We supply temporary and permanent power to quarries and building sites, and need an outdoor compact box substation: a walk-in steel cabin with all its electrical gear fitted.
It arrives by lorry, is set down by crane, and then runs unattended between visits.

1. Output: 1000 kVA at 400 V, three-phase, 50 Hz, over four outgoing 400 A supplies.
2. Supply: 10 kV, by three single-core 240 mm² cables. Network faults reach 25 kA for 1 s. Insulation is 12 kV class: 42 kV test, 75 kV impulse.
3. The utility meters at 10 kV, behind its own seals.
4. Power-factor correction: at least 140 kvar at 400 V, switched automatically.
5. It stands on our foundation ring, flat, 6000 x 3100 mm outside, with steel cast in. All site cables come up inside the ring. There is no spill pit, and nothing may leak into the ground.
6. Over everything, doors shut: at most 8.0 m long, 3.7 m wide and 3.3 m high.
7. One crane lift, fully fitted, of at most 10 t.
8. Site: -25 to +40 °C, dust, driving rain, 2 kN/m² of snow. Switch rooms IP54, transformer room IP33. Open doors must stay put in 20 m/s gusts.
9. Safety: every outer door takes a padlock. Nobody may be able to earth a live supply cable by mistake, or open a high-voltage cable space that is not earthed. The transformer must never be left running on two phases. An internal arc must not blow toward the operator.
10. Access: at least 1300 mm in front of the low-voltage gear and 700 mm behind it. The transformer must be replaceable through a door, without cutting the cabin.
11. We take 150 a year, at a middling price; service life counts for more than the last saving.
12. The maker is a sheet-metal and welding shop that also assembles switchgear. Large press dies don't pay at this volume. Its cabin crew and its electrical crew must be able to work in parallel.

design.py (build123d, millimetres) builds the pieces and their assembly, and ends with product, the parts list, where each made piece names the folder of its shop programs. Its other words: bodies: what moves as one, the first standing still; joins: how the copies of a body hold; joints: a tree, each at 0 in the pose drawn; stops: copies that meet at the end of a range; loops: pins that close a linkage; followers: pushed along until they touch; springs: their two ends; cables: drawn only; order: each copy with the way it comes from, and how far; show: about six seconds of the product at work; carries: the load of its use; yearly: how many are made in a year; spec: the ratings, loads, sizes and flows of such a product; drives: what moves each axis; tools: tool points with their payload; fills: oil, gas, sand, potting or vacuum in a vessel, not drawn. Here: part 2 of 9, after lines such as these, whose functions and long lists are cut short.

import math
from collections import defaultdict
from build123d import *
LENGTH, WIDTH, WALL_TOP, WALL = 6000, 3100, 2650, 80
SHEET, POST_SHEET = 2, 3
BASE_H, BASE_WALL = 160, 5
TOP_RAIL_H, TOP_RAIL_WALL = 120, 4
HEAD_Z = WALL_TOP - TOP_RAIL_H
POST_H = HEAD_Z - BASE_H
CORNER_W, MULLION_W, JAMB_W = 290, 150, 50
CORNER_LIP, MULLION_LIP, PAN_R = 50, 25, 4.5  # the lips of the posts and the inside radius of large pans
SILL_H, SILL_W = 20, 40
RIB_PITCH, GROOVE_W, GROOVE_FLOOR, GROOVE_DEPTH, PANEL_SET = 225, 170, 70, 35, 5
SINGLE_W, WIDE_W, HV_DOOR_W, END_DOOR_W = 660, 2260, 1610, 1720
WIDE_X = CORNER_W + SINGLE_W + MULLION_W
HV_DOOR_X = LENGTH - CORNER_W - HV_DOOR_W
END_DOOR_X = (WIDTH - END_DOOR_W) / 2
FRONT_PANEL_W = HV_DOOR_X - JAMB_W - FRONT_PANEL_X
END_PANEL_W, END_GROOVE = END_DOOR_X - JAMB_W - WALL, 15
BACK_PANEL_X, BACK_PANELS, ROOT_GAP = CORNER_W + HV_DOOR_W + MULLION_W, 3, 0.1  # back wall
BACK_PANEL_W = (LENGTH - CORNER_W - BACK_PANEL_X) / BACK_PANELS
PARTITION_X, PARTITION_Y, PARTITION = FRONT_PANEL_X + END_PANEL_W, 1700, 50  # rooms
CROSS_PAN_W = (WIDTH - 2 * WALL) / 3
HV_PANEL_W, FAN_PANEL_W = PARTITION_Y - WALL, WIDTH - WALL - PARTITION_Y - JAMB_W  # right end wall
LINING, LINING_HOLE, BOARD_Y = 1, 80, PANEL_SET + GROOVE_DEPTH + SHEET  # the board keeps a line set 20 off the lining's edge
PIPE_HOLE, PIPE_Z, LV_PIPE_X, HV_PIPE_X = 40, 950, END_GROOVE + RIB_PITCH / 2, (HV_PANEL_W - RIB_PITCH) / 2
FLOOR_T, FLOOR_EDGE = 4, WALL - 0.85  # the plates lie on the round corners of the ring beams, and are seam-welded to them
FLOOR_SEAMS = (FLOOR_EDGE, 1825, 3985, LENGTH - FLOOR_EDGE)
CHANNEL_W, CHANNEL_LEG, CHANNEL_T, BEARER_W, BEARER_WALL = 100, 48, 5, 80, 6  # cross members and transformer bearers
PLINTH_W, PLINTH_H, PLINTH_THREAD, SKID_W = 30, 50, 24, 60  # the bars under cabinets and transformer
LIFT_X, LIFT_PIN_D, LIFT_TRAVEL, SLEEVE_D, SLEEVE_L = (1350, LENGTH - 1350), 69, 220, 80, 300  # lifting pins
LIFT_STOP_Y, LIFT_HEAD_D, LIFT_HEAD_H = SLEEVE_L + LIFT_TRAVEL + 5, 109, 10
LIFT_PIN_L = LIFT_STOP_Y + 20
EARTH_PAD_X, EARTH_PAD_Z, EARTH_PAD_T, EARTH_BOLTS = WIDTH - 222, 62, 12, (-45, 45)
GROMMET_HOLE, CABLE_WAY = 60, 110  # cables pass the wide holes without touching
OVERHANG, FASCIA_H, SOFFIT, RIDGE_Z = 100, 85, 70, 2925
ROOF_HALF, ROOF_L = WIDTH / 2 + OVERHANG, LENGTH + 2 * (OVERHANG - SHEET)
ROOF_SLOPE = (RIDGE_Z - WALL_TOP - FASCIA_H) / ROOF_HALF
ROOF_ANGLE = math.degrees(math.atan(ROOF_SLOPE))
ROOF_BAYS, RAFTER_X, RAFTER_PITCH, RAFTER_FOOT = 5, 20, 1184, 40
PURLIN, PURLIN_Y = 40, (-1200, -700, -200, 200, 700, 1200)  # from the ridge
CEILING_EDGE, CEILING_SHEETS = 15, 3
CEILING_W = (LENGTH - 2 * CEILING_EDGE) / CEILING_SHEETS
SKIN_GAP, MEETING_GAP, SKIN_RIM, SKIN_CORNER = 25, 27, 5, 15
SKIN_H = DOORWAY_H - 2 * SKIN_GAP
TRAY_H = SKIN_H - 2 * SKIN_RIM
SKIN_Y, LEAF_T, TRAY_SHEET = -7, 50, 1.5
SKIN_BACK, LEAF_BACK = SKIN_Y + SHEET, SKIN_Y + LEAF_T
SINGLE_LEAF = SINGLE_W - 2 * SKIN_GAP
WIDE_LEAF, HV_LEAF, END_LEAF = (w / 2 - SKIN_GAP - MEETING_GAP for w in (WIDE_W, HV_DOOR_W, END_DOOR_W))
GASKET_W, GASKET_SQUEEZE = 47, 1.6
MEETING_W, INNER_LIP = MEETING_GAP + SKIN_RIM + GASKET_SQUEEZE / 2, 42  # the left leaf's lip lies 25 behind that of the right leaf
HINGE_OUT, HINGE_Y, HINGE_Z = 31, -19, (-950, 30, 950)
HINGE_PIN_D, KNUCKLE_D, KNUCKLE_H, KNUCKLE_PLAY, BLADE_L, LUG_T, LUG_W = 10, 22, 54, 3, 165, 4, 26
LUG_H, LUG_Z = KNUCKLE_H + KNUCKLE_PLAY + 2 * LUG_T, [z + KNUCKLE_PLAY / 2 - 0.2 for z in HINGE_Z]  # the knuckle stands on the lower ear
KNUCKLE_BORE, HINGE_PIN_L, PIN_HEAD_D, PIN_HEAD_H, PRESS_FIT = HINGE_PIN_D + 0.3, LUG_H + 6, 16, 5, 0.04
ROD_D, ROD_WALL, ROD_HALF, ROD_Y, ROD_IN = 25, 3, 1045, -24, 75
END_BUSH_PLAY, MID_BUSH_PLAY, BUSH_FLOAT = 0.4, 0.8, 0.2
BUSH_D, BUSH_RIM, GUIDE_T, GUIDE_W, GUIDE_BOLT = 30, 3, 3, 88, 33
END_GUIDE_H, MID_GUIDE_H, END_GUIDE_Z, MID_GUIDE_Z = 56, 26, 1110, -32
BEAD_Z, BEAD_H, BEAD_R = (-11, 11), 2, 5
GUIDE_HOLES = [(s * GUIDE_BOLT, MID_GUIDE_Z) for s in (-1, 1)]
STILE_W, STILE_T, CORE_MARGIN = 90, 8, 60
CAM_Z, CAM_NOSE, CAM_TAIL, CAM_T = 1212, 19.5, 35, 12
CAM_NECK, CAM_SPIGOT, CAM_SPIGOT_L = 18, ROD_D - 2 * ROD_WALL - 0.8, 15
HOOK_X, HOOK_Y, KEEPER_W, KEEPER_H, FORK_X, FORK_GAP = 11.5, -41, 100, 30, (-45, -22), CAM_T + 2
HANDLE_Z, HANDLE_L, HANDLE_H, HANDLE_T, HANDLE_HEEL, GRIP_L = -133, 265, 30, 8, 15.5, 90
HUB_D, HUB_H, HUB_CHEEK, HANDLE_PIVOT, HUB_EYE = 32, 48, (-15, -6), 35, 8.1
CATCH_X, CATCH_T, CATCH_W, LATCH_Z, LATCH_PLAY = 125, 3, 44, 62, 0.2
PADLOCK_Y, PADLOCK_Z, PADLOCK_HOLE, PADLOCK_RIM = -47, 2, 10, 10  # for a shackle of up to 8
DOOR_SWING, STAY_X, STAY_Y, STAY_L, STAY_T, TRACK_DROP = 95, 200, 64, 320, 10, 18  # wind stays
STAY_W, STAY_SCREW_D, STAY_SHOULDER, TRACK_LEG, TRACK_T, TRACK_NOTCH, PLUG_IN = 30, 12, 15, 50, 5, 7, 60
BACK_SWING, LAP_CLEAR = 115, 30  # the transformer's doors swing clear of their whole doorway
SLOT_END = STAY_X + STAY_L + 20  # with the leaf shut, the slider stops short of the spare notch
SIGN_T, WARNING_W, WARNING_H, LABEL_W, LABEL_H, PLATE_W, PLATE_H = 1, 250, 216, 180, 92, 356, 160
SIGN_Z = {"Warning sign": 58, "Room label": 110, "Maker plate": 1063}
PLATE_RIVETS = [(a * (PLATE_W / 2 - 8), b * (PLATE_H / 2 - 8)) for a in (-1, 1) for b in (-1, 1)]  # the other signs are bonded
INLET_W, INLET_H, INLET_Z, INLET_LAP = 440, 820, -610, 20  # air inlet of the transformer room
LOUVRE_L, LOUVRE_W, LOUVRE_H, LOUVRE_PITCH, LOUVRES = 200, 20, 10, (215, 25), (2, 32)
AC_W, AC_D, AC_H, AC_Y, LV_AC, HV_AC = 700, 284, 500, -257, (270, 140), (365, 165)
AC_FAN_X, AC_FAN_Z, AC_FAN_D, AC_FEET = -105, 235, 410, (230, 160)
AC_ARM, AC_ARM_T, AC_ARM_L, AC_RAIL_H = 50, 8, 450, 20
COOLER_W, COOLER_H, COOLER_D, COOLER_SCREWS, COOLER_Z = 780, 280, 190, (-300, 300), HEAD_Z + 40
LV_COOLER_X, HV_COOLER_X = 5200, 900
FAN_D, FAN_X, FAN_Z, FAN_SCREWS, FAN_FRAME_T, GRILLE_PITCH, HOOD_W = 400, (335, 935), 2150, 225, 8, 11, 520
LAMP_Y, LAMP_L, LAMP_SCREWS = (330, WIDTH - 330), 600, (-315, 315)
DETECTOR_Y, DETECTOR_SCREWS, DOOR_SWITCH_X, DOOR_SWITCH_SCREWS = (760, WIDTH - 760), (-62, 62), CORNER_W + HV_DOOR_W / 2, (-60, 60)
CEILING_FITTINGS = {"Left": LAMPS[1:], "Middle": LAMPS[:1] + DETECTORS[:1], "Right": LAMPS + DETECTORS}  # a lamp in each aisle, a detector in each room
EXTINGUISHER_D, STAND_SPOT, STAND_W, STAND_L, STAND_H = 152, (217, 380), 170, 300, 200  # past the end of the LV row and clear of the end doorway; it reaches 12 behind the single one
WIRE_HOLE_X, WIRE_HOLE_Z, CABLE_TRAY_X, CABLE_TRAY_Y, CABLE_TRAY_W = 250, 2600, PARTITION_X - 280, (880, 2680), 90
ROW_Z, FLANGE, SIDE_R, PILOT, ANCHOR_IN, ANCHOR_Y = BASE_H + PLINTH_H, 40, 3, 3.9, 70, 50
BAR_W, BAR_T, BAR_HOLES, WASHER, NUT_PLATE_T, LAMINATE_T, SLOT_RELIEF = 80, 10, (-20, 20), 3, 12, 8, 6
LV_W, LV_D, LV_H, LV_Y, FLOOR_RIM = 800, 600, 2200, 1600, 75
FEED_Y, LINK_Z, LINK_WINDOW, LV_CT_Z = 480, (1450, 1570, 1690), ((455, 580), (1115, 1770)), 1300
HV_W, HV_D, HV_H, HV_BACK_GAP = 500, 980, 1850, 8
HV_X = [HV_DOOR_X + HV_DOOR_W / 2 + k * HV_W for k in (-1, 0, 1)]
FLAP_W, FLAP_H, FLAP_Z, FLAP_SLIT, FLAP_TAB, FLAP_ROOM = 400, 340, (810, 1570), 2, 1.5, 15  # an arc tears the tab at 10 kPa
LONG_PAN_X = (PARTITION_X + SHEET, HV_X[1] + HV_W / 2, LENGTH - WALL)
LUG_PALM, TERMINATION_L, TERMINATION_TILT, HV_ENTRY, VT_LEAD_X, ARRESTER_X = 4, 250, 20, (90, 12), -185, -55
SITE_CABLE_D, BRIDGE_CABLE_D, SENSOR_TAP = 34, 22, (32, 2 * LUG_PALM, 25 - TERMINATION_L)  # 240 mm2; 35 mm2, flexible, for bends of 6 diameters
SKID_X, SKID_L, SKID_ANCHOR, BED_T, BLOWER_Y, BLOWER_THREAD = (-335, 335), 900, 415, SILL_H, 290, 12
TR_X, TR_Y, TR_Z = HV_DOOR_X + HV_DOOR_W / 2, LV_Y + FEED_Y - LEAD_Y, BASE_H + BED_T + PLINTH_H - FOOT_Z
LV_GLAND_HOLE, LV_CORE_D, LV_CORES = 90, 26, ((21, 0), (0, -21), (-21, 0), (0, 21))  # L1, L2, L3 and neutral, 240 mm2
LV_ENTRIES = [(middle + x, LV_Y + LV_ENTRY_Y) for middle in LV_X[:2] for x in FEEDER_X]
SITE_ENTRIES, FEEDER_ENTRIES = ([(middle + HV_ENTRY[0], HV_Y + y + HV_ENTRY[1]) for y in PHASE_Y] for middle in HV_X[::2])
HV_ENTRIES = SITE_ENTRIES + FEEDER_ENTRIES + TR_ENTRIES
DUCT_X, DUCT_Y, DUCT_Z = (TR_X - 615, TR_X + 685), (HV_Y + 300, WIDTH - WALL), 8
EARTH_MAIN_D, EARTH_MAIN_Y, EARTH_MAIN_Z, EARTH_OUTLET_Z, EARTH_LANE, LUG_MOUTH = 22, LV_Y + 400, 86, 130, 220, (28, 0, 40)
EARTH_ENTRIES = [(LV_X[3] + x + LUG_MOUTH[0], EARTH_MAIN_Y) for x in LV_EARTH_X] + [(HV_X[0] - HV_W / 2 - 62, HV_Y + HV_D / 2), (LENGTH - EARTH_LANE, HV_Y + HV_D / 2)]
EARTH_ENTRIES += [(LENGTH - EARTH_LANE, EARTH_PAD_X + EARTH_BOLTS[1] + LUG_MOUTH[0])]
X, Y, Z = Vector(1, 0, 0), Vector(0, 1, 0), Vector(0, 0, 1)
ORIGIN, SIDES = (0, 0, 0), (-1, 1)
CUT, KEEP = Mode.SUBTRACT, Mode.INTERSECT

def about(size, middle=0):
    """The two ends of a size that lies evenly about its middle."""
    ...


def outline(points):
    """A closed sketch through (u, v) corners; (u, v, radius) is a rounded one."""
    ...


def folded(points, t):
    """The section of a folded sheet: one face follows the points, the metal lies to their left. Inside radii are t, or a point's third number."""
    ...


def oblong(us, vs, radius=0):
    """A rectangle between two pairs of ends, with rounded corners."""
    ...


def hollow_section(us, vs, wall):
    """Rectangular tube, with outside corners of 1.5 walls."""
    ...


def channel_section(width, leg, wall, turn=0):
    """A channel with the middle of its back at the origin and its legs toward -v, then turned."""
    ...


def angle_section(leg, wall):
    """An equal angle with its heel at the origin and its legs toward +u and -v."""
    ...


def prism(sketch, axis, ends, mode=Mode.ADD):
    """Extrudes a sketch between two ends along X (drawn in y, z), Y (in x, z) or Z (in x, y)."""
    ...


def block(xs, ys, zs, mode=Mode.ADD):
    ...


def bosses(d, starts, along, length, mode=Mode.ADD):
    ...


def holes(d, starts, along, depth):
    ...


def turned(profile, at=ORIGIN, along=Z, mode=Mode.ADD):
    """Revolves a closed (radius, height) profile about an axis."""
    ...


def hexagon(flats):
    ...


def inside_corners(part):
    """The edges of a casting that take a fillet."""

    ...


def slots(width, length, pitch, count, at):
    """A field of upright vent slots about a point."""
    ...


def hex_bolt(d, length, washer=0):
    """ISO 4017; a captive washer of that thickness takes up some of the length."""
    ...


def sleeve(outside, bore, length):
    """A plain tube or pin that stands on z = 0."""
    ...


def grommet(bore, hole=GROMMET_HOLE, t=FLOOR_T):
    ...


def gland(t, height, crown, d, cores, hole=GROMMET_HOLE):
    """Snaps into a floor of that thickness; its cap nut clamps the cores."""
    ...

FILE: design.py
def make_frame_grommet():
    return grommet(EARTH_MAIN_D + 2, PIPE_HOLE, CHANNEL_T)


def make_cubicle_gland():
    return gland(SHEET, 46, 18, BRIDGE_CABLE_D, [(0, 0)])


def make_earth_terminal():
    """An angled crimp lug under its own bolt."""
    bolt, (x, _, height) = Pos(0, 0, LUG_PALM) * hex_bolt(10, 16, WASHER), LUG_MOUTH
    with BuildPart() as piece:
        prism(oblong((-13, x + 13), about(26), 12), Z, (0, LUG_PALM))
        bosses(24, [X * x], Z, height)
        add(bolt)
    return piece.part


# ================================================================ Base and floor
def ring_beam(length, height, wall, sleeves=(), pad=None, stays=(), cooler=None, switch=None):
    """A mitred side of the base or of the top frame, in its wall's frame."""
    with BuildPart() as piece:
        prism(hollow_section((0, WALL), (0, height), wall), X, (0, length))
        prism(outline([(-1, -1), (length + 1, -1), (length - WALL - 1, WALL + 1), (WALL + 1, WALL + 1)]), Z, (-1, height + 1), KEEP)
        holes(SLEEVE_D, [(x, 0, height / 2) for x in sleeves], Y, WALL)
        if pad:
            holes(14, [(pad + x, 0, EARTH_PAD_Z) for x in EARTH_BOLTS], Y, wall)
        if stays:
            holes(STAY_SCREW_D + 0.5, [(x, STAY_Y, 0) for x in stays], Z, wall)
            holes(10, [(x, STAY_Y, 0) for x in (stays[0] + PLUG_IN, stays[-1] - PLUG_IN)], Z, wall)  # plug welds of the stay strip
        if switch:
            holes(6.6, [(switch + x, STAY_Y, 0) for x in DOOR_SWITCH_SCREWS], Z, wall)
        if cooler:
            holes(6, [(cooler + x, WALL, COOLER_Z - HEAD_Z) for x in COOLER_SCREWS], -Y, wall)  # M6
    return piece.part


def make_side_beam():
    return ring_beam(LENGTH, BASE_H, BASE_WALL, sleeves=LIFT_X)


def make_end_beam():
    return ring_beam(WIDTH, BASE_H, BASE_WALL, pad=EARTH_PAD_X)


def make_cross_member():
    with BuildPart() as piece:
        prism(channel_section(CHANNEL_W, CHANNEL_LEG, CHANNEL_T, -90), Y, (0, WIDTH - 2 * WALL))
        holes(PIPE_HOLE, [(0, EARTH_MAIN_Y - WALL, EARTH_MAIN_Z + FLOOR_T + CHANNEL_W / 2 - BASE_H)], -X, CHANNEL_T)
    return piece.part


def make_transformer_bearer():
    with BuildPart() as piece:
        prism(hollow_section(about(BEARER_W), (-CHANNEL_W, 0), BEARER_WALL), Y, (0, WIDTH - 2 * WALL))
    return piece.part


def make_cable_duct():
    """A trough under the floor, into which the three cables to the transformer are drawn. The site cables pass through it, and their holes drain it."""
    (left, right), (near, far), top, relief = DUCT_X, DUCT_Y, BASE_H - FLOOR_T, PAN_R + SHEET
    with BuildPart() as piece:
        prism(folded([(left, top), (left, DUCT_Z, PAN_R), (right, DUCT_Z, PAN_R), (right, top)], SHEET), Y, (near + relief, far))
        prism(folded([(near, top), (near, DUCT_Z, PAN_R), (far, DUCT_Z)], SHEET), X, (left + relief, right - relief))
        for x in SKID_X:
            block(about(BEARER_W + 1, TR_X + x), (near, near + SHEET), (top - CHANNEL_W, top), CUT)
        holes(CABLE_WAY, [(x, y, DUCT_Z) for x, y in SITE_ENTRIES], Z, SHEET)
    return piece.part


def floor_plate(bay):
    start, end = FLOOR_SEAMS[bay : bay + 2]
    with BuildPart() as piece:
        block((0, end - start), (0, WIDTH - 2 * FLOOR_EDGE), (-FLOOR_T, 0))
        for d, entries in ((LV_GLAND_HOLE, LV_ENTRIES), (GROMMET_HOLE, HV_ENTRIES + EARTH_ENTRIES)):
            holes(d, [(x - start, y - FLOOR_EDGE, 0) for x, y in entries if start < x < end], -Z, FLOOR_T)
    return piece.part


def make_left_floor_plate():
    return floor_plate(0)


def make_middle_floor_plate():
    return floor_plate(1)


def make_right_floor_plate():
    return floor_plate(2)


def make_lifting_sleeve():
    return sleeve(SLEEVE_D, LIFT_PIN_D + 1, SLEEVE_L)


def make_lifting_pin():
    """Pulls out past the eave, to take a spreader's plumb sling behind its head: 36 kN there bends it with 210 MPa."""
    r, head, end = LIFT_PIN_D / 2, LIFT_HEAD_D / 2, LIFT_PIN_L
    with BuildPart() as piece:
        turned([(0, -LIFT_HEAD_H), (head - 2, -LIFT_HEAD_H), (head, 2 - LIFT_HEAD_H), (head, 0), (r, 0), (r, end - 3), (r - 3, end), (0, end)])
        holes(10, [(-r, 0, LIFT_STOP_Y)], X, LIFT_PIN_D)
    return piece.part


def earth_plate(thread):
    with BuildPart() as piece:
        block(about(130), (-EARTH_PAD_T, 0), about(40))
        holes(thread, [(x, 0, 0) for x in EARTH_BOLTS], -Y, EARTH_PAD_T)
    return piece.part


def make_earth_pad():
    return earth_plate(12)  # M12


def make_earth_block():
    """Welded to the end beam back to back with the pad, it takes the earth main."""
    return earth_plate(10)  # M10


# ================================================================ Walls
def post(width, lip):
    """A lipped channel, open to the room."""
    with BuildPart() as piece:
        prism(folded([(lip, WALL), (0, WALL), (0, 0), (width, 0), (width, WALL), (width - lip, WALL)], POST_SHEET), Z, (0, POST_H))
    return piece.part


def make_corner_post():
    return post(CORNER_W, CORNER_LIP)


def make_mullion():
    return post(MULLION_W, MULLION_LIP)


def make_jamb():
    with BuildPart() as piece:
        prism(hollow_section((0, JAMB_W), (0, WALL), POST_SHEET), Z, (0, POST_H))
    return piece.part


def stay_pivots(start, width):
    """Where the stays of a doorway's left and right leaf turn."""
    return [start - HINGE_OUT + STAY_X, start + width + HINGE_OUT - STAY_X]


def make_front_top_rail():
    return ring_beam(LENGTH, TOP_RAIL_H, TOP_RAIL_WALL, stays=FRONT_STAYS)


def make_back_top_rail():
    return ring_beam(LENGTH, TOP_RAIL_H, TOP_RAIL_WALL, stays=BACK_STAYS, cooler=LV_COOLER_X, switch=DOOR_SWITCH_X)


def make_left_top_rail():
    return ring_beam(WIDTH, TOP_RAIL_H, TOP_RAIL_WALL, stays=LEFT_STAYS)


def make_right_top_rail():
    return ring_beam(WIDTH, TOP_RAIL_H, TOP_RAIL_WALL, cooler=HV_COOLER_X)


FRONT_STAYS = stay_pivots(CORNER_W, SINGLE_W)[:1] + stay_pivots(WIDE_X, WIDE_W) + stay_pivots(HV_DOOR_X, HV_DOOR_W)
BACK_STAYS, LEFT_STAYS = stay_pivots(CORNER_W, HV_DOOR_W), stay_pivots(END_DOOR_X, END_DOOR_W)


def stay_strip(pivots, screws=()):
    """Lies inside a top rail, whose wall is too thin for threads."""
    with BuildPart() as piece:
        block((pivots[0] - 20, pivots[-1] + 20), about(20), (0, STAY_T))
        holes(10, [X * x for x in pivots], Z, STAY_T)  # M10
        holes(6, [X * x for x in screws], Z, STAY_T)  # M6
    return piece.part


def make_front_stay_strip():
    return stay_strip(FRONT_STAYS)


def make_back_stay_strip():
    return stay_strip(BACK_STAYS, [DOOR_SWITCH_X + x for x in DOOR_SWITCH_SCREWS])


def make_left_stay_strip():
    return stay_strip(LEFT_STAYS)


def sill(width):
    with BuildPart() as piece:
        prism(hollow_section((0, SILL_W), (0, SILL_H), SHEET), X, (0, width))
    return piece.part


def make_single_sill():
    return sill(SINGLE_W)


def make_wide_sill():
    return sill(WIDE_W)


def make_hv_sill():
    return sill(HV_DOOR_W)


def make_transformer_sill():
    """Solid, for the transformer's wheels."""
    with BuildPart() as piece:
        block((0, HV_DOOR_W), (0, SILL_W), (0, SILL_H))
    return piece.part


def make_end_sill():
    return sill(END_DOOR_W)


def corrugation(width, count, first=None, pitch=RIB_PITCH):
    """The outer face of a wall panel in plan; a groove that reaches an edge ends there on its floor."""
    points, first = [], first or (width - (count - 1) * pitch) / 2
    for middle in (first + k * pitch for k in range(count)):
        (a, d), (b, c) = about(GROOVE_W, middle), about(GROOVE_FLOOR, middle)
        points += [p for p in ((a, 0), (b, GROOVE_DEPTH), (c, GROOVE_DEPTH), (d, 0)) if 0 < p[0] < width]
    return [(0, points[0][1]), *points, (width, points[-1][1])]


PANEL_PLANS = {
    "Front": corrugation(FRONT_PANEL_W, 3),
    "End": corrugation(END_PANEL_W, 3, END_PANEL_W - END_GROOVE - 2 * RIB_PITCH),
    "Pipe": corrugation(END_PANEL_W, 3, END_GROOVE),
    "Back": [(x + ROOT_GAP / 2, y) for x, y in corrugation(BACK_PANEL_W - ROOT_GAP, 5, pitch=BACK_PANEL_W / 5)],
    "HV": corrugation(HV_PANEL_W, 7),
}


def wall_panel(plan, pipe=None):
    with BuildPart() as piece:
        prism(folded(plan, SHEET), Z, (0, POST_H))
        if pipe:
            holes(PIPE_HOLE, [(pipe, 0, PIPE_Z - BASE_H)], Y, SHEET)
    return piece.part


def make_front_wall_panel():
    return wall_panel(PANEL_PLANS["Front"])


def make_end_wall_panel():
    return wall_panel(PANEL_PLANS["End"])


def make_pipe_wall_panel():
    return wall_panel(PANEL_PLANS["Pipe"], LV_PIPE_X)


def make_back_wall_panel():
    return wall_panel(PANEL_PLANS["Back"])


def make_hv_wall_panel():
    return wall_panel(PANEL_PLANS["HV"], HV_PIPE_X)


def wall_layer(width, ys, pipe=None, hole=PIPE_HOLE):
    """An insulation board or the lining sheet that is bonded to it; both stand clear of a wet floor."""
    with BuildPart() as piece:
        block((1, width - 1), ys, (SILL_H + 2, POST_H - 2))
        if pipe:
            holes(hole, [(pipe, 0, PIPE_Z - BASE_H)], Y, WALL)
    return piece.part


def make_narrow_insulation():
    return wall_layer(END_PANEL_W, (BOARD_Y, WALL - LINING))


def make_pipe_insulation():
    return wall_layer(END_PANEL_W, (BOARD_Y, WALL - LINING), LV_PIPE_X)


def make_back_insulation():
    return wall_layer(BACK_PANEL_W, (BOARD_Y, WALL - LINING))


def make_hv_insulation():
    return wall_layer(HV_PANEL_W / 2, (BOARD_Y, WALL - LINING), HV_PIPE_X)


def make_hv_plain_insulation():
    return wall_layer(HV_PANEL_W / 2, (BOARD_Y, WALL - LINING))


def make_narrow_lining():
    return wall_layer(END_PANEL_W, (WALL - LINING, WALL))


def make_pipe_lining():
    return wall_layer(END_PANEL_W, (WALL - LINING, WALL), LV_PIPE_X, LINING_HOLE)


def make_back_lining():
    return wall_layer(BACK_PANEL_W, (WALL - LINING, WALL))


def make_hv_lining():
    return wall_layer(HV_PANEL_W, (WALL - LINING, WALL), HV_PIPE_X, LINING_HOLE)


def make_fan_panel():
    depth, z = WALL - 2 * PANEL_SET, FAN_Z - BASE_H
    with BuildPart() as piece:
        prism(folded([(0, depth), (0, 0), (FAN_PANEL_W, 0), (FAN_PANEL_W, depth)], POST_SHEET), Z, (0, POST_H))
        holes(FAN_D + 10, [(x, 0, z) for x in FAN_X], Y, POST_SHEET)
        holes(7, [(x + a * FAN_SCREWS, 0, z + b * FAN_SCREWS) for x in FAN_X for a in SIDES for b in SIDES], Y, POST_SHEET)
    return piece.part


def make_fan_frame():
    """Stiffens the panel behind both fans, and takes the threads of their screws."""
    half = FAN_SCREWS + 20
    with BuildPart() as piece:
        prism(oblong((FAN_X[0] - half, FAN_X[1] + half), (-half, half), 10), Y, (0, FAN_FRAME_T))
        holes(FAN_D + 10, [X * x for x in FAN_X], Y, FAN_FRAME_T)
        holes(6, [(x + a * FAN_SCREWS, 0, b * FAN_SCREWS) for x in FAN_X for a in SIDES for b in SIDES], Y, FAN_FRAME_T)  # M6
    return piece.part


def make_fan_hood():
    """A rain cowl: a sloping top with two three-cornered cheeks, drawn with the top level."""
    slope = round(HOOD_W * math.sqrt(2))
    with BuildPart() as piece:
        prism(folded([(HOOD_W / 2, -slope / 2), (HOOD_W / 2, 0), (-HOOD_W / 2, 0), (-HOOD_W / 2, -slope / 2)], SHEET), Y, (-slope, 0))
        prism(outline([(0, 1), (-slope, 1), (-slope, -15), (-slope / 2 - 15, -slope / 2), (2 * SHEET - slope / 2, -slope / 2), (0, -2 * SHEET)]), X, about(HOOD_W + 2), KEEP)
    return piece.part


def partition_pan(width, wires=(), window=None):
    with BuildPart() as piece:
        prism(folded([(0, PARTITION), (0, 0, PAN_R), (width, 0, PAN_R), (width, PARTITION)], SHEET), Z, (0, WALL_TOP - BASE_H))
        holes(PIPE_HOLE, [(x, 0, WIRE_HOLE_Z - BASE_H) for x in wires], Y, SHEET)
        if window:
            prism(oblong(*window, 10), Y, (0, SHEET), CUT)
    return piece.part


def make_cross_partition():
    return partition_pan(CROSS_PAN_W, [WIRE_HOLE_X])


def make_link_partition():
    """All four LV links pass through one window, so no steel rings a single phase."""
    return partition_pan(CROSS_PAN_W, [WIRE_HOLE_X], ([WIDTH - WALL - LV_Y - y for y in LINK_WINDOW[0][::-1]], [PLINTH_H + z for z in LINK_WINDOW[1]]))


def relief_windows(middles, foot):
    """The way of the cubicles' relief flaps."""
    return [oblong(about(FLAP_W + 2 * FLAP_ROOM, x), about(FLAP_H + 2 * FLAP_ROOM, foot + z), 5) for x in middles for z in FLAP_Z]


def relief_pan(bay):
    """An arc in a cubicle vents through its windows into the transformer room, which is locked and open to the air."""
    start, end = LONG_PAN_X[bay : bay + 2]
    pan, windows = partition_pan(end - start), relief_windows([x - start for x in HV_X if start < x < end], PLINTH_H)
    with BuildPart() as piece:
        add(pan)
        for window in windows:
            prism(window, Y, (0, SHEET), CUT)
    return piece.part


def make_long_partition():
    return relief_pan(0)


def make_feeder_partition():
    return relief_pan(1)


def make_relief_seal():
    """Squeezed between the row and the partition, it keeps the gas of an arc out of the HV room."""
    rim, windows = FLAP_ROOM + 25, relief_windows((-HV_W, 0, HV_W), 0)
    with BuildPart() as piece:
        prism(oblong(about(2 * (HV_W + rim) + FLAP_W), (FLAP_Z[0] - FLAP_H / 2 - rim, FLAP_Z[1] + FLAP_H / 2 + rim), 10), Y, (-HV_BACK_GAP, 0))
        for window in windows:
            prism(window, Y, (-HV_BACK_GAP, 0), CUT)
    return piece.part


# ================================================================ Roof; y counts from the ridge and z from the top of the walls
def roof_height(y, under=0):
    """The height of the roof's top, or of a plane that lies so far under it."""
    return RIDGE_Z - WALL_TOP - abs(y) * ROOF_SLOPE - under * math.hypot(1, ROOF_SLOPE)


def purlin_place(y):
    return Pos(0, y, roof_height(y, SHEET)) * Rot(-math.copysign(ROOF_ANGLE, y), 0, 0)


def ceiling_sheet(bay):
    with BuildPart() as piece:
        block(about(CEILING_W), about(WIDTH - 2 * CEILING_EDGE), (0, SHEET))
        holes(PILOT, [(x, y - WIDTH / 2, 0) for _, y, screws in CEILING_FITTINGS[bay] for x in screws], Z, SHEET)
    return piece.part


def make_left_ceiling_sheet():
    return ceiling_sheet("Left")


def make_middle_ceiling_sheet():
    return ceiling_sheet("Middle")


def make_right_ceiling_sheet():
    return ceiling_sheet("Right")


def make_rafter():
    half = ROOF_HALF - 5
    with BuildPart() as piece:
        prism(folded([(0, RIDGE_Z - WALL_TOP), (0, SHEET), (RAFTER_FOOT, SHEET)], POST_SHEET), Y, (-half, half))
        prism(outline([(-half, 0), (half, 0), *((y, roof_height(y, SHEET)) for y in (half, 0, -half))]), X, (0, RAFTER_FOOT), KEEP)
        with Locations(*map(purlin_place, PURLIN_Y)):
            Box(4 * POST_SHEET, PURLIN + 1, 2 * PURLIN, mode=CUT)
        holes(90, [(0, y, 95) for y in (-950, -450, 450, 950)], X, POST_SHEET)  # the roof space breathes through these
    return piece.part


def make_purlin():
    with BuildPart() as piece:
        prism(hollow_section(about(PURLIN), (-PURLIN, 0), SHEET), X, about(ROOF_L))
    return piece.part


def make_fascia():
    with BuildPart() as piece:
        prism(folded([(0, FASCIA_H), (0, 0, PAN_R), (SOFFIT, 0)], SHEET), X, about(ROOF_L))
    return piece.part


def make_gable():
    between = ROOF_HALF - SOFFIT
    with BuildPart() as piece:
        prism(outline([(-ROOF_HALF, 0), (ROOF_HALF, 0), *((y, roof_height(y)) for y in (ROOF_HALF, 0, -ROOF_HALF))]), X, (0, SHEET))
        block((0, SHEET), about(2 * (between + SHEET)), (0, PAN_R + 2 * SHEET), CUT)  # bend reliefs
        prism(folded([(0, PAN_R + 3 * SHEET), (0, 0, PAN_R), (SOFFIT, 0)], SHEET), Y, (-between, between))
    return piece.part


def make_roof_sheet():
    with BuildPart() as piece:
        prism(folded([(y, roof_height(y)) for y in (ROOF_HALF - SHEET, 0, SHEET - ROOF_HALF)], SHEET), X, (0, ROOF_L / ROOF_BAYS))
    return piece.part


def make_ceiling_insulation():
    with BuildPart() as piece:
        block((RAFTER_FOOT + 10, RAFTER_PITCH - 10), about(WIDTH - 2 * WALL), (SHEET, SHEET + 40))
    return piece.part


# ================================================================ Doors; hand is 1 for a leaf hinged on the left, -1 on the right
def tray(width, height, floor_y, rim_y, t, radius):
    """Adds a pan with four folded rims and relieved corners, upright about the origin."""
    for size, other, axis in ((width, height, Z), (height, width, X)):
        path = [(-size / 2, rim_y), (-size / 2, floor_y, radius), (size / 2, floor_y, radius), (size / 2, rim_y)][:: 1 if rim_y > floor_y else -1]
        prism(folded(path if axis == Z else [(y, z, *r) for z, y, *r in path[::-1]], t), axis, about(other - 2 * (t + radius)))


def louvre_window():
    return oblong(about(INLET_W), about(INLET_H, INLET_Z), 5)


def door_skin(width, hand, rivets=(), louvred=False):
    rod = hand * (width / 2 - ROD_IN)
    with BuildPart() as piece:
        prism(oblong(about(width), about(SKIN_H), SKIN_CORNER), Y, (SKIN_Y, SKIN_BACK))
        holes(9, [(rod + x, SKIN_Y, z) for x, z in GUIDE_HOLES], Y, SHEET)
        holes(6.1, [(rod - hand * CATCH_X, SKIN_Y, HANDLE_Z + LATCH_Z)], Y, SHEET)
        holes(3.2, [(x, SKIN_Y, SIGN_Z["Maker plate"] + z) for x, z in rivets], Y, SHEET)
        if louvred:
            prism(louvre_window(), Y, (SKIN_Y, SKIN_BACK), CUT)
    return piece.part


def make_single_door_skin():
    return door_skin(SINGLE_LEAF, 1, PLATE_RIVETS)


def make_wide_left_door_skin():
    return door_skin(WIDE_LEAF, 1)


def make_wide_right_door_skin():
    return door_skin(WIDE_LEAF, -1)


def make_hv_left_door_skin():
    return door_skin(HV_LEAF, 1)


def make_hv_right_door_skin():
    return door_skin(HV_LEAF, -1)


def make_end_left_door_skin():
    return door_skin(END_LEAF, 1)


def make_end_right_door_skin():
    return door_skin(END_LEAF, -1)


def make_back_left_door_skin():
    return door_skin(HV_LEAF, 1, louvred=True)


def make_back_right_door_skin():
    return door_skin(HV_LEAF, -1, louvred=True)


def door_tray(width, louvred=False):
    with BuildPart() as piece:
        tray(width - 2 * SKIN_RIM, TRAY_H, LEAF_BACK, SKIN_BACK, TRAY_SHEET, PAN_R)
        if louvred:
            prism(louvre_window(), Y, (0, LEAF_BACK), CUT)
    return piece.part


def make_single_door_tray():
    return door_tray(SINGLE_LEAF)


def make_wide_door_tray():
    return door_tray(WIDE_LEAF)


def make_hv_door_tray():
    return door_tray(HV_LEAF)


def make_end_door_tray():
    return door_tray(END_LEAF)


def make_back_door_tray():
    return door_tray(HV_LEAF, louvred=True)


def door_core(width):
    """Fire-retardant board, bonded to skin and tray, clear of the welds of the rod's guides and of those at the rim."""
    with BuildPart() as piece:
        block((CORE_MARGIN - width / 2, width / 2 - ROD_IN - STILE_W / 2 - 60), (SKIN_BACK, LEAF_BACK - TRAY_SHEET), about(SKIN_H - 2 * CORE_MARGIN))
    return piece.part


def make_single_door_core():
    return door_core(SINGLE_LEAF)


def make_wide_door_core():
    return door_core(WIDE_LEAF)


def make_hv_door_core():
    return door_core(HV_LEAF)


def make_end_door_core():
    return door_core(END_LEAF)

def make_lock_stile():
    with BuildPart() as piece:
        block(about(STILE_W), (0, STILE_T), about(TRAY_H - 20))
        holes(8, [(x, 0, z) for x, z in GUIDE_HOLES], Y, STILE_T)  # M8
    return piece.part


def louvre_spots():
    return [place.position for place in GridLocations(*LOUVRE_PITCH, *LOUVRES).local_locations]


def make_louvre_panel():
    """Drawn flat; its hoods open toward -y, which is downward in the leaf."""
    half, rise = LOUVRE_L / 2, LOUVRE_H
    with BuildPart() as hood:
        prism(outline([(-LOUVRE_W / 2, 0), (LOUVRE_W / 2, 0), (-LOUVRE_W / 2, rise)]), X, (-half, half))
        prism(outline([(-half, 0), (half, 0), (half - rise, rise), (rise - half, rise)]), Y, about(LOUVRE_W), KEEP)
    with BuildPart() as piece:
        block(about(INLET_W + 2 * INLET_LAP), about(INLET_H + 2 * INLET_LAP), (0, TRAY_SHEET))
        with Locations(*louvre_spots()):
            add(Pos(0, 0, TRAY_SHEET) * hood.part)
            add(hood.part, mode=CUT)
    return piece.part


def make_louvre_screen():
    with BuildPart() as piece:
        block(about(INLET_W + 2 * INLET_LAP), (0, 1), about(INLET_H + 2 * INLET_LAP))
    return piece.part


def gasket_section(width):
    return [(0, SKIN_BACK), (width - 2, SKIN_BACK), (width, SKIN_BACK + 2), (width, GASKET_SQUEEZE), (20, GASKET_SQUEEZE), (5, 8), (5, 25), (0, 25)]


def gasket(width, length, mitres):
    """Extruded lip seal along z, its root on x = 0; mitres: 1 where the lower and the upper end meet a corner."""
    with BuildPart() as piece:
        prism(outline(gasket_section(width)), Z, about(length + 2 * width))
        prism(outline([(0, -length / 2), (width, -length / 2 - mitres[0] * width), (width, length / 2 + mitres[1] * width), (0, length / 2)]), Y, (-10, 30), KEEP)
    return piece.part


def make_side_gasket():
    return gasket(GASKET_W, TRAY_H, (1, 1))


def make_meeting_gasket():
    """On the right leaf of a pair, which opens first and shuts last."""
    return gasket(GASKET_W, TRAY_H, (0, 0))


INNER_GASKET = [(0, 0), (INNER_LIP, 0), (INNER_LIP, 6), (5, 14), (5, 25), (0, 25)]


def make_inner_meeting_gasket():
    """On the left leaf; it stands in for a jamb under the other leaf's lip."""
    with BuildPart() as piece:
        prism(outline(INNER_GASKET), Z, about(TRAY_H))
    return piece.part


def make_single_cross_gasket():
    return gasket(GASKET_W, SINGLE_LEAF - 2 * SKIN_RIM, (1, 1))


def cross_gasket(leaf, mitres):
    """Runs along the top or the foot of one leaf of a pair, to the middle of the doorway, where it is set hard against its mate."""
    return gasket(GASKET_W, leaf - 2 * SKIN_RIM + MEETING_W, mitres)


def make_wide_left_gasket():
    return cross_gasket(WIDE_LEAF, (0, 1))


def make_wide_right_gasket():
    return cross_gasket(WIDE_LEAF, (1, 0))


def make_hv_left_gasket():
    return cross_gasket(HV_LEAF, (0, 1))


def make_hv_right_gasket():
    return cross_gasket(HV_LEAF, (1, 0))


def make_end_left_gasket():
    return cross_gasket(END_LEAF, (0, 1))


def make_end_right_gasket():
    return cross_gasket(END_LEAF, (1, 0))


def make_hinge_blade():
    seat, half = SKIN_Y - HINGE_Y, KNUCKLE_H / 2
    with BuildPart() as piece:
        prism(outline([(0, -2), (35, seat - 6), (BLADE_L, seat - 6), (BLADE_L, seat), (25, seat), (0, 9)]), Z, about(70))
        prism(outline([(0, -half), (16, -half), (55, -31, 60), (BLADE_L, -21, 16), (BLADE_L, 21, 16), (55, 31, 60), (16, half), (0, half)]), Y, (-seat, seat + 1), KEEP)
        for side in SIDES:  # two ribs that fade toward the tip
            for x, z, crest, wide in ((3, 14, -8, 20), (BLADE_L - 14, 9, seat - 8.5, 12)):
                with BuildSketch(Plane.YZ.offset(x)):
                    with Locations((seat - 4, side * z)):
                        Polygon((0, -wide / 2), (0, wide / 2), (crest - seat + 4, wide / 5), (crest - seat + 4, -wide / 5), align=None)
            loft()
        Cylinder(KNUCKLE_D / 2, KNUCKLE_H)
        fillet(inside_corners(piece.part), 2)
        holes(KNUCKLE_BORE, [(0, 0, -half)], Z, KNUCKLE_H)
    return piece.part


def make_hinge_lug():
    r = LUG_W / 2
    with BuildPart() as piece:
        prism(folded([(-r, -LUG_H / 2), (-HINGE_Y, -LUG_H / 2), (-HINGE_Y, LUG_H / 2), (-r, LUG_H / 2)], LUG_T), X, (-r, r))
        prism(outline([(-r, -r, 10), (r, -r, 10), (r, 1 - HINGE_Y), (-r, 1 - HINGE_Y)]), Z, about(LUG_H + 2), KEEP)
        holes(HINGE_PIN_D, [(0, 0, -LUG_H / 2)], Z, LUG_H)
    return piece.part


def make_hinge_pin():
    """Tight in the upper ear, free in the knuckle and the lower ear."""
    tight, free, end = (HINGE_PIN_D + PRESS_FIT) / 2, (HINGE_PIN_D - PRESS_FIT) / 2, -HINGE_PIN_L
    with BuildPart() as piece:
        turned([(0, end), (free - 1, end), (free, end + 2), (free, -LUG_T - 1), (tight, -LUG_T), (tight, 0), (PIN_HEAD_D / 2, 0), (PIN_HEAD_D / 2, PIN_HEAD_H - 2), (PIN_HEAD_D / 2 - 2, PIN_HEAD_H), (0, PIN_HEAD_H)])
    return piece.part


def make_locking_rod():
    return sleeve(ROD_D, ROD_D - 2 * ROD_WALL, 2 * ROD_HALF)


def make_lock_cam():
    """Its nose draws in behind the keeper's hook, its tail lies in the fork, and its collar bears on the guide's bush."""
    r, spigot, neck, foot = ROD_D / 2, CAM_SPIGOT / 2, CAM_NECK / 2, ROD_HALF - CAM_Z
    collar, end = END_GUIDE_Z + END_GUIDE_H / 2 + BUSH_RIM + 0.3 - CAM_Z, foot - CAM_SPIGOT_L
    with BuildPart() as piece:
        turned([(0, end), (spigot - 1, end), (spigot, end + 2), (spigot, foot), (r, foot), (r, collar), (15, collar), (15, collar + 4), (neck, collar + 12, 6), (neck, 16, 2), (13, 18), (13, 22), (0, 22)])
        fillet(inside_corners(piece.part), 0.5)
        prism(oblong((-CAM_TAIL, CAM_NOSE), about(CAM_T), CAM_T / 2), Z, about(CAM_T))
        fillet(inside_corners(piece.part), 2)
    return piece.part


def make_keeper():
    """The ramp on its hook draws the leaf onto its gasket."""
    seat, (heel, mouth) = ROD_Y - CAM_T / 2, FORK_X
    with BuildPart() as piece:
        prism(oblong(about(KEEPER_W), about(KEEPER_H), 4), Y, (-4, 0))
        prism(outline([(24, -4), (45, -4), (40, HOOK_Y, 12), (HOOK_X, HOOK_Y), (HOOK_X, seat - 2), (HOOK_X + 2, seat), (24, seat, 2)]), Z, about(KEEPER_H - 2))
        for side in SIDES:  # the fork
            prism(outline([(heel, -4), (mouth, -4), (mouth, -34, 4), (heel + 5, -34, 8)]), Z, (side * FORK_GAP / 2, side * (KEEPER_H / 2 - 1)))
        fillet(inside_corners(piece.part), 0.8)
    return piece.part


def guide_section(width):
    r, skin = BUSH_D / 2, SKIN_Y - ROD_Y
    return folded([(width / 2, skin), (r, skin), (r, -r, r), (-r, -r, r), (-r, skin), (-width / 2, skin)], GUIDE_T)


def guide_beads(skin):
    """Two ribs pressed round the crown of a guide, which fade into its sides; skin counts from the inner face."""
    sunk = 0.5
    with BuildPart() as beads:
        with Locations(*((0, -BEAD_H - sunk, z) for z in BEAD_Z)):
            Torus(BUSH_D / 2 - sunk - BEAD_R, BEAD_R + skin, rotation=(0, 0, 90))
    return beads.part


def make_end_guide():
    ribs, hollows, r = guide_beads(GUIDE_T), guide_beads(0), BUSH_D / 2
    with BuildPart() as piece:
        prism(guide_section(GUIDE_W), Z, about(END_GUIDE_H))
        add(ribs)
        prism(oblong((-r, r), (-r, 3 * r), r), Z, about(END_GUIDE_H), CUT)
        add(hollows, mode=CUT)
    return piece.part


def make_middle_guide():
    with BuildPart() as piece:
        prism(guide_section(GUIDE_W), Z, about(MID_GUIDE_H))
        holes(9, [(x, SKIN_Y - ROD_Y, 0) for x, _ in GUIDE_HOLES], -Y, GUIDE_T)
    return piece.part


def rod_bush(height, play):
    """Its two rims bear on the skin and keep it in the guide."""
    bore, barrel, rim, half = (ROD_D + play) / 2, BUSH_D / 2, SKIN_Y - ROD_Y, height / 2
    end = [(bore, half + BUSH_RIM), (rim, half + BUSH_RIM), (rim, half + BUSH_FLOAT), (barrel, half + BUSH_FLOAT)]
    with BuildPart() as piece:
        turned([(r, -z) for r, z in end] + end[::-1])
    return piece.part


def make_end_bush():
    return rod_bush(END_GUIDE_H, END_BUSH_PLAY)


def make_middle_bush():
    return rod_bush(MID_GUIDE_H, MID_BUSH_PLAY)


def make_handle_hub():
    with BuildPart() as piece:
        Cylinder(HUB_D / 2, HUB_H)
        prism(outline([(0, -HUB_H / 2), (0, HUB_H / 2), (-HANDLE_PIVOT - 18, HUB_H / 2, 5), (-HANDLE_PIVOT - 18, -HUB_H / 2, 5)]), Y, HUB_CHEEK)
        fillet(inside_corners(piece.part), 1.5)
        holes(ROD_D + 0.4, [(0, 0, -HUB_H / 2)], Z, HUB_H)
        holes(HUB_EYE, [(-HANDLE_PIVOT, 0, 0)], -Y, HUB_D)
    return piece.part


def make_door_handle():
    half = HANDLE_H / 2
    with BuildPart() as piece:
        prism(outline([(HANDLE_HEEL, -half), (HANDLE_HEEL, half), (-HANDLE_L, half, 4), (-HANDLE_L, -half, 4)]), Y, about(HANDLE_T))
        holes(8.3, [(0, -HANDLE_T / 2, 0)], Y, HANDLE_T)
    return piece.part


def make_handle_grip():
    with BuildPart() as piece:
        prism(oblong(about(HANDLE_T + 7), about(HANDLE_H + 8), 4), X, (-4, GRIP_L - 4))
        block((0, GRIP_L), about(HANDLE_T), about(HANDLE_H), CUT)
    return piece.part


def make_handle_retainer():
    """The handle drops in behind its lip, which ends in an ear for the padlock."""
    foot, lip, ear, tip, half = -HANDLE_H / 2 - CATCH_T, -29.5, PADLOCK_Z - CATCH_T, PADLOCK_Y - PADLOCK_RIM, CATCH_W / 2
    plan = [(half, 1, 0), (half, lip - 6, 0), (PADLOCK_RIM, tip, 8)]
    with BuildPart() as piece:
        prism(folded([(tip, ear), (lip, ear), (lip, foot), (0, foot), (0, LATCH_Z + 14)], CATCH_T), X, about(CATCH_W))
        prism(outline([(s * x, y, radius) for s in SIDES for x, y, radius in plan[::-s]]), Z, (foot, 2 * LATCH_Z), KEEP)
        holes(6.1, [Z * LATCH_Z], -Y, CATCH_T)
        holes(PADLOCK_HOLE, [(0, PADLOCK_Y, ear)], Z, CATCH_T)
    return piece.part


def make_handle_latch():
    """Hangs over the handle, its ear over the retainer's. Padlocked with the leaf open, it keeps the cams across the keepers, so that nobody can be shut in."""
    step, ear, eye, r = HANDLE_H / 2 + 7.5 - LATCH_Z, PADLOCK_Z + 1.5 - LATCH_Z, PADLOCK_Y + CATCH_T + LATCH_PLAY, 18
    tip, face = eye - PADLOCK_RIM, ((r, r, r), (r, -10, 10), (PADLOCK_RIM, step + 14, 10), (PADLOCK_RIM, ear - 1, 0))
    with BuildPart() as piece:
        prism(folded([(tip, ear), (-27, ear), (-27, step), (0, step), (0, r)], CATCH_T), X, (-r, r))
        prism(outline([(s * x, z, radius) for s in SIDES for x, z, radius in face[::-s]]), Y, (tip, 1), KEEP)
        holes(6.3, [ORIGIN], -Y, CATCH_T)
        holes(PADLOCK_HOLE, [(0, eye, ear)], Z, CATCH_T)
        fillet(piece.edges().filter_by(Axis.Z).group_by(Axis.Y)[0], 6)
    return piece.part


def make_stay_arm():
    r = STAY_W / 2
    with BuildPart() as piece:
        prism(oblong((-r, STAY_L + r), (-r, r), r), Z, (0, STAY_T))
        holes(STAY_SCREW_D + 0.3, [ORIGIN], Z, STAY_T)
        holes(10, [(STAY_L, 0, 0)], Z, STAY_T)  # M10
    return piece.part


def stay_open(swing):
    """How far along the open leaf the slider stands from the hinge."""
    angle, reach = math.radians(swing), STAY_Y - HINGE_Y
    along, across = STAY_X * math.cos(angle) - reach * math.sin(angle), STAY_X * math.sin(angle) + reach * math.cos(angle) - reach
    return along + math.sqrt(STAY_L**2 - across**2)


def track_slot(swing):
    """Notched toward the leaf at both ends, so that one track serves either hand."""
    r = STAY_SCREW_D / 2 + 0.2
    end, near, far = (SLOT_END - stay_open(swing) + STAY_SCREW_D) / 2, STAY_Y - r, STAY_Y + r
    half = [(end - 2 * r, near, 0.5), (end - 2 * r, near - TRACK_NOTCH, r), (end, near - TRACK_NOTCH, r), (end, far, r)]
    return outline(half + [(-x, *rest) for x, *rest in half[::-1]])


def stay_track(swing):
    """The end of its slot stops the open leaf. Wind that would shut the leaf seats the slider in the notch, until the arm is pulled clear by its cord."""
    with BuildPart() as piece:
        prism(Pos(LEAF_BACK, 0) * angle_section(TRACK_LEG, TRACK_T), X, about(round(SLOT_END - stay_open(swing)) + 50))
        prism(track_slot(swing), Z, (-TRACK_T, 0), CUT)
    return piece.part


def make_stay_track():
    return stay_track(DOOR_SWING)


def make_back_stay_track():
    return stay_track(BACK_SWING)


def shoulder_screw(d, length, shoulder):
    """The thread above z = 0; below it a shoulder that is 2 thicker, and a low socket head."""
    with BuildPart() as piece:
        bosses(d, [ORIGIN], Z, length)
        bosses(d + 2, [ORIGIN], -Z, shoulder)
        bosses(d + 6, [-Z * shoulder], -Z, d / 2)
        prism(hexagon(d / 2 + 1), Z, (-shoulder - d / 2, -shoulder - 1), CUT)
    return piece.part


def make_stay_pivot():
    return shoulder_screw(10, STAY_T, STAY_SHOULDER)


def make_stay_slider():
    return shoulder_screw(10, STAY_T, STAY_SHOULDER)


def sign_plate(shape, rivets=()):
    with BuildPart() as piece:
        prism(shape, Y, (-SIGN_T, 0))
        holes(3.2, [(x, 0, z) for x, z in rivets], -Y, SIGN_T)
    return piece.part


def make_warning_sign():
    return sign_plate(outline([(-WARNING_W / 2, 0, 5), (WARNING_W / 2, 0, 5), (0, WARNING_H, 5)]))


def make_room_label():
    return sign_plate(oblong(about(LABEL_W), about(LABEL_H), 3))


def make_maker_plate():
    return sign_plate(oblong(about(PLATE_W), about(PLATE_H), 3), PLATE_RIVETS)


# ================================================================ Air conditioners, fans, lamps and guard
def make_condenser_arm():
    with BuildPart() as piece:
        prism(angle_section(AC_ARM, AC_ARM_T), Y, (-AC_ARM_L, 0))
        holes(8, [(AC_ARM / 2, AC_Y + s * AC_FEET[1], 0) for s in SIDES], -Z, AC_ARM_T)  # M8
    return piece.part


def make_condenser_rail():
    with BuildPart() as piece:
        block(about(AC_W - 20), about(40), (-AC_RAIL_H, 0))
        holes(9, [(s * AC_FEET[0], 0, 0) for s in SIDES], -Z, AC_RAIL_H)
    return piece.part


def condenser_fins(mode, reach=0):
    """The finned coil, which shows at the back and through a window in the left side."""
    x, y, zs = -AC_W / 2, AC_D / 2, (35, AC_H - 45)
    block((x + 3 - reach, x + 30), (-118, 5), zs, mode)
    block((x + 22, x + 35), (-118, y - 10), zs, mode)
    block((x + 30, 200), (y - 25, y - 3 + reach), zs, mode)


def make_condenser_case():
    side, face, fan = AC_W / 2, -AC_D / 2, Vector(AC_FAN_X, -AC_D / 2, AC_FAN_Z)
    with BuildPart() as piece:
        prism(oblong(about(AC_W + 6), about(AC_D + 6), 21), Z, (AC_H - 26, AC_H))  # lid
        fillet(piece.edges().group_by(Axis.Z)[-1], 6)
        for y in (-75, 0, 75):
            prism(oblong(about(AC_W - 110), about(45, y), 12), Z, (AC_H - 2, AC_H), CUT)
        prism(oblong(about(AC_W), about(AC_D), 18), Z, (4, AC_H - 26))
        for s in SIDES:
            block(about(45, s * AC_FEET[0]), about(2 * AC_FEET[1] + 30), (0, 4))
        holes(9, [(a * AC_FEET[0], b * AC_FEET[1], 0) for a in SIDES for b in SIDES], Z, 4)
        holes(AC_FAN_D, [fan], Y, 170)
        bosses(95, [fan + Y * 105], Y, 65)  # fan motor
        holes(8.1, [fan + Y * 105], Y, 30)
        condenser_fins(CUT, 3)
        prism(slots(22, 44, (1, 60), (1, 7), (30, AC_H / 2)), X, (-side, 4 - side), CUT)
        for zs in ((45, 272), (284, 440)):
            prism(oblong((150, 305), zs, 10), Y, (face, face + 2), CUT)
        block((side - 1.5, side), (-116, -113), (4, AC_H - 26), CUT)  # seam of the front panel
        prism(oblong((-75, 65), (305, 462), 8), X, (side - 1, side + 9))  # terminal cover with its grip
        prism(oblong((-58, 48), (424, 448), 5), X, (side - 12, side + 9), CUT)
        prism(oblong((-98, 5), (18, 225), 6), X, (side - 1, side + 3))
        prism(oblong((28, 92), (40, 225), 6), X, (side - 2, side), CUT)
        prism(outline([(side, 303), (side + 18, 303), (side + 18, 310, 3), (side + 9, 326), (side, 326)]), Y, (-62, 52))  # hood over the cable entry
        bosses(22, [(side, -5, 290)], X, 8)
        bosses(8, [(side, y, z) for y in (-106, 112) for z in (22, 235, 455)], X, 3)  # screw heads
        bosses(8, [(side, -5, AC_H - 15)], X, 6)
        bosses(22, [(side - 10, 115, z) for z in (70, 125)], X, 24)  # service valves
    return piece.part


def make_condenser_coil():
    with BuildPart() as piece:
        condenser_fins(Mode.ADD)
    return piece.part


def make_condenser_grille():
    r = AC_FAN_D / 2
    with BuildPart() as piece:
        with BuildSketch(Plane.XZ):
            for ring in range(int(r) + 12, 50, -15):
                Circle(ring)
                Circle(ring - (13 if ring > r else 4), mode=CUT)
            Circle(45)
            with PolarLocations(r / 2 + 20, 12):
                Rectangle(r - 30, 5)
        extrude(amount=6)
    return piece.part


def impeller(d, blades):
    """Hub, pitched blades and the motor's shaft, along y."""
    with BuildPart() as piece:
        bosses(100, [(0, -30, 0)], Y, 60)
        bosses(8, [(0, 30, 0)], Y, 40)
        for k in range(blades):
            blade = outline([(40, -25), (d / 2 - 12, -65, 30), (d / 2 - 12, 65, 30), (40, 25)])
            extrude(Rot(0, 360 * k / blades, 0) * Rot(65, 0, 0) * blade, 1, both=True)
    return piece.part


def make_condenser_fan():
    return impeller(AC_FAN_D - 10, 3)


def make_room_cooler():
    top, foot = -20, -20 - COOLER_H
    with BuildPart() as piece:
        prism(outline([(0, foot), (110, foot, 30), (COOLER_D, foot + 80, 40), (COOLER_D, top, 25), (0, top)]), X, about(COOLER_W))
        block(about(COOLER_W - 120), (0, 2), (top, 15))  # wall plate
        holes(6.6, [(x, 0, 0) for x in COOLER_SCREWS], Y, 2)
        block(about(COOLER_W - 100), (120, COOLER_D), (foot + 18, foot + 55), CUT)
        prism(slots(COOLER_W - 100, 9, (1, 20), (1, 6), (0, 90)), Z, (top - 8, top), CUT)
    return piece.part


def make_exhaust_fan_case():
    with BuildSketch() as grille:  # keeps fingers and birds out from under the hood
        for ring in range(FAN_D // 2 - 4, 0, -GRILLE_PITCH):
            Circle(ring)
            Circle(ring - 2, mode=CUT)
        with PolarLocations(0, 3, angular_range=180):
            Rectangle(FAN_D + 10, 4)
    with BuildPart() as piece:
        prism(oblong(about(2 * FAN_SCREWS + 40), about(2 * FAN_SCREWS + 40), 10), Y, (0, 2))
        bosses(FAN_D + 12, [ORIGIN], Y, 130)
        holes(FAN_D + 8, [ORIGIN], Y, 130)
        prism(grille.sketch, Y, (0, 2))
        for wide, high in ((FAN_D + 10, 8), (8, FAN_D + 10)):
            block(about(wide), (112, 128), about(high))
        bosses(110, [(0, 105, 0)], Y, 120)  # motor
        holes(8.1, [(0, 105, 0)], Y, 30)
        holes(6.6, [(a * FAN_SCREWS, 0, b * FAN_SCREWS) for a in SIDES for b in SIDES], Y, 2)
    return piece.part


def make_exhaust_fan_rotor():
    return impeller(FAN_D, 5)


def make_lamp():
    with BuildPart() as piece:
        prism(outline([(-35, 0), (-35, -55, 25), (35, -55, 25), (35, 0)]), X, about(LAMP_L))
        block(about(LAMP_L + 56), about(30), (-3, 0))
        holes(5.5, [(x, 0, 0) for x in LAMP_SCREWS], -Z, 3)
    return piece.part


def make_smoke_detector():
    with BuildPart() as piece:
        turned([(0, 0), (50, 0), (50, -24, 6), (32, -30), (28, -48, 5), (0, -48)])
        prism(oblong(about(150), about(24), 10), Z, (-3, 0))
        holes(5.5, [(x, 0, 0) for x in DETECTOR_SCREWS], -Z, 3)
    return piece.part


def make_door_switch():
    """Senses both leaves without touching them."""
    with BuildPart() as piece:
        block(about(96), about(30), (-62, 0))
        prism(oblong(about(140), about(24), 6), Z, (-3, 0))
        holes(6.6, [(x, 0, 0) for x in DOOR_SWITCH_SCREWS], -Z, 3)
    return piece.part


def make_extinguisher():
    r = EXTINGUISHER_D / 2
    with BuildPart() as piece:
        turned([(0, 0), (r, 0, 10), (r, 570, 55), (18, 570), (18, 640), (0, 640)])
        for rise in (-12, 45):  # handle and trigger
            prism(outline([(10, 628), (-120, 628 + rise), (-120, 638 + rise), (10, 640)]), Y, about(22))
        bosses(16, [Z * 605], X, r + 24)
        turned([(0, 615), (11, 615), (11, 570), (23, STAND_H + 20), (20, STAND_H + 20), (0, 570)], at=X * (r + 24))  # horn
    return piece.part
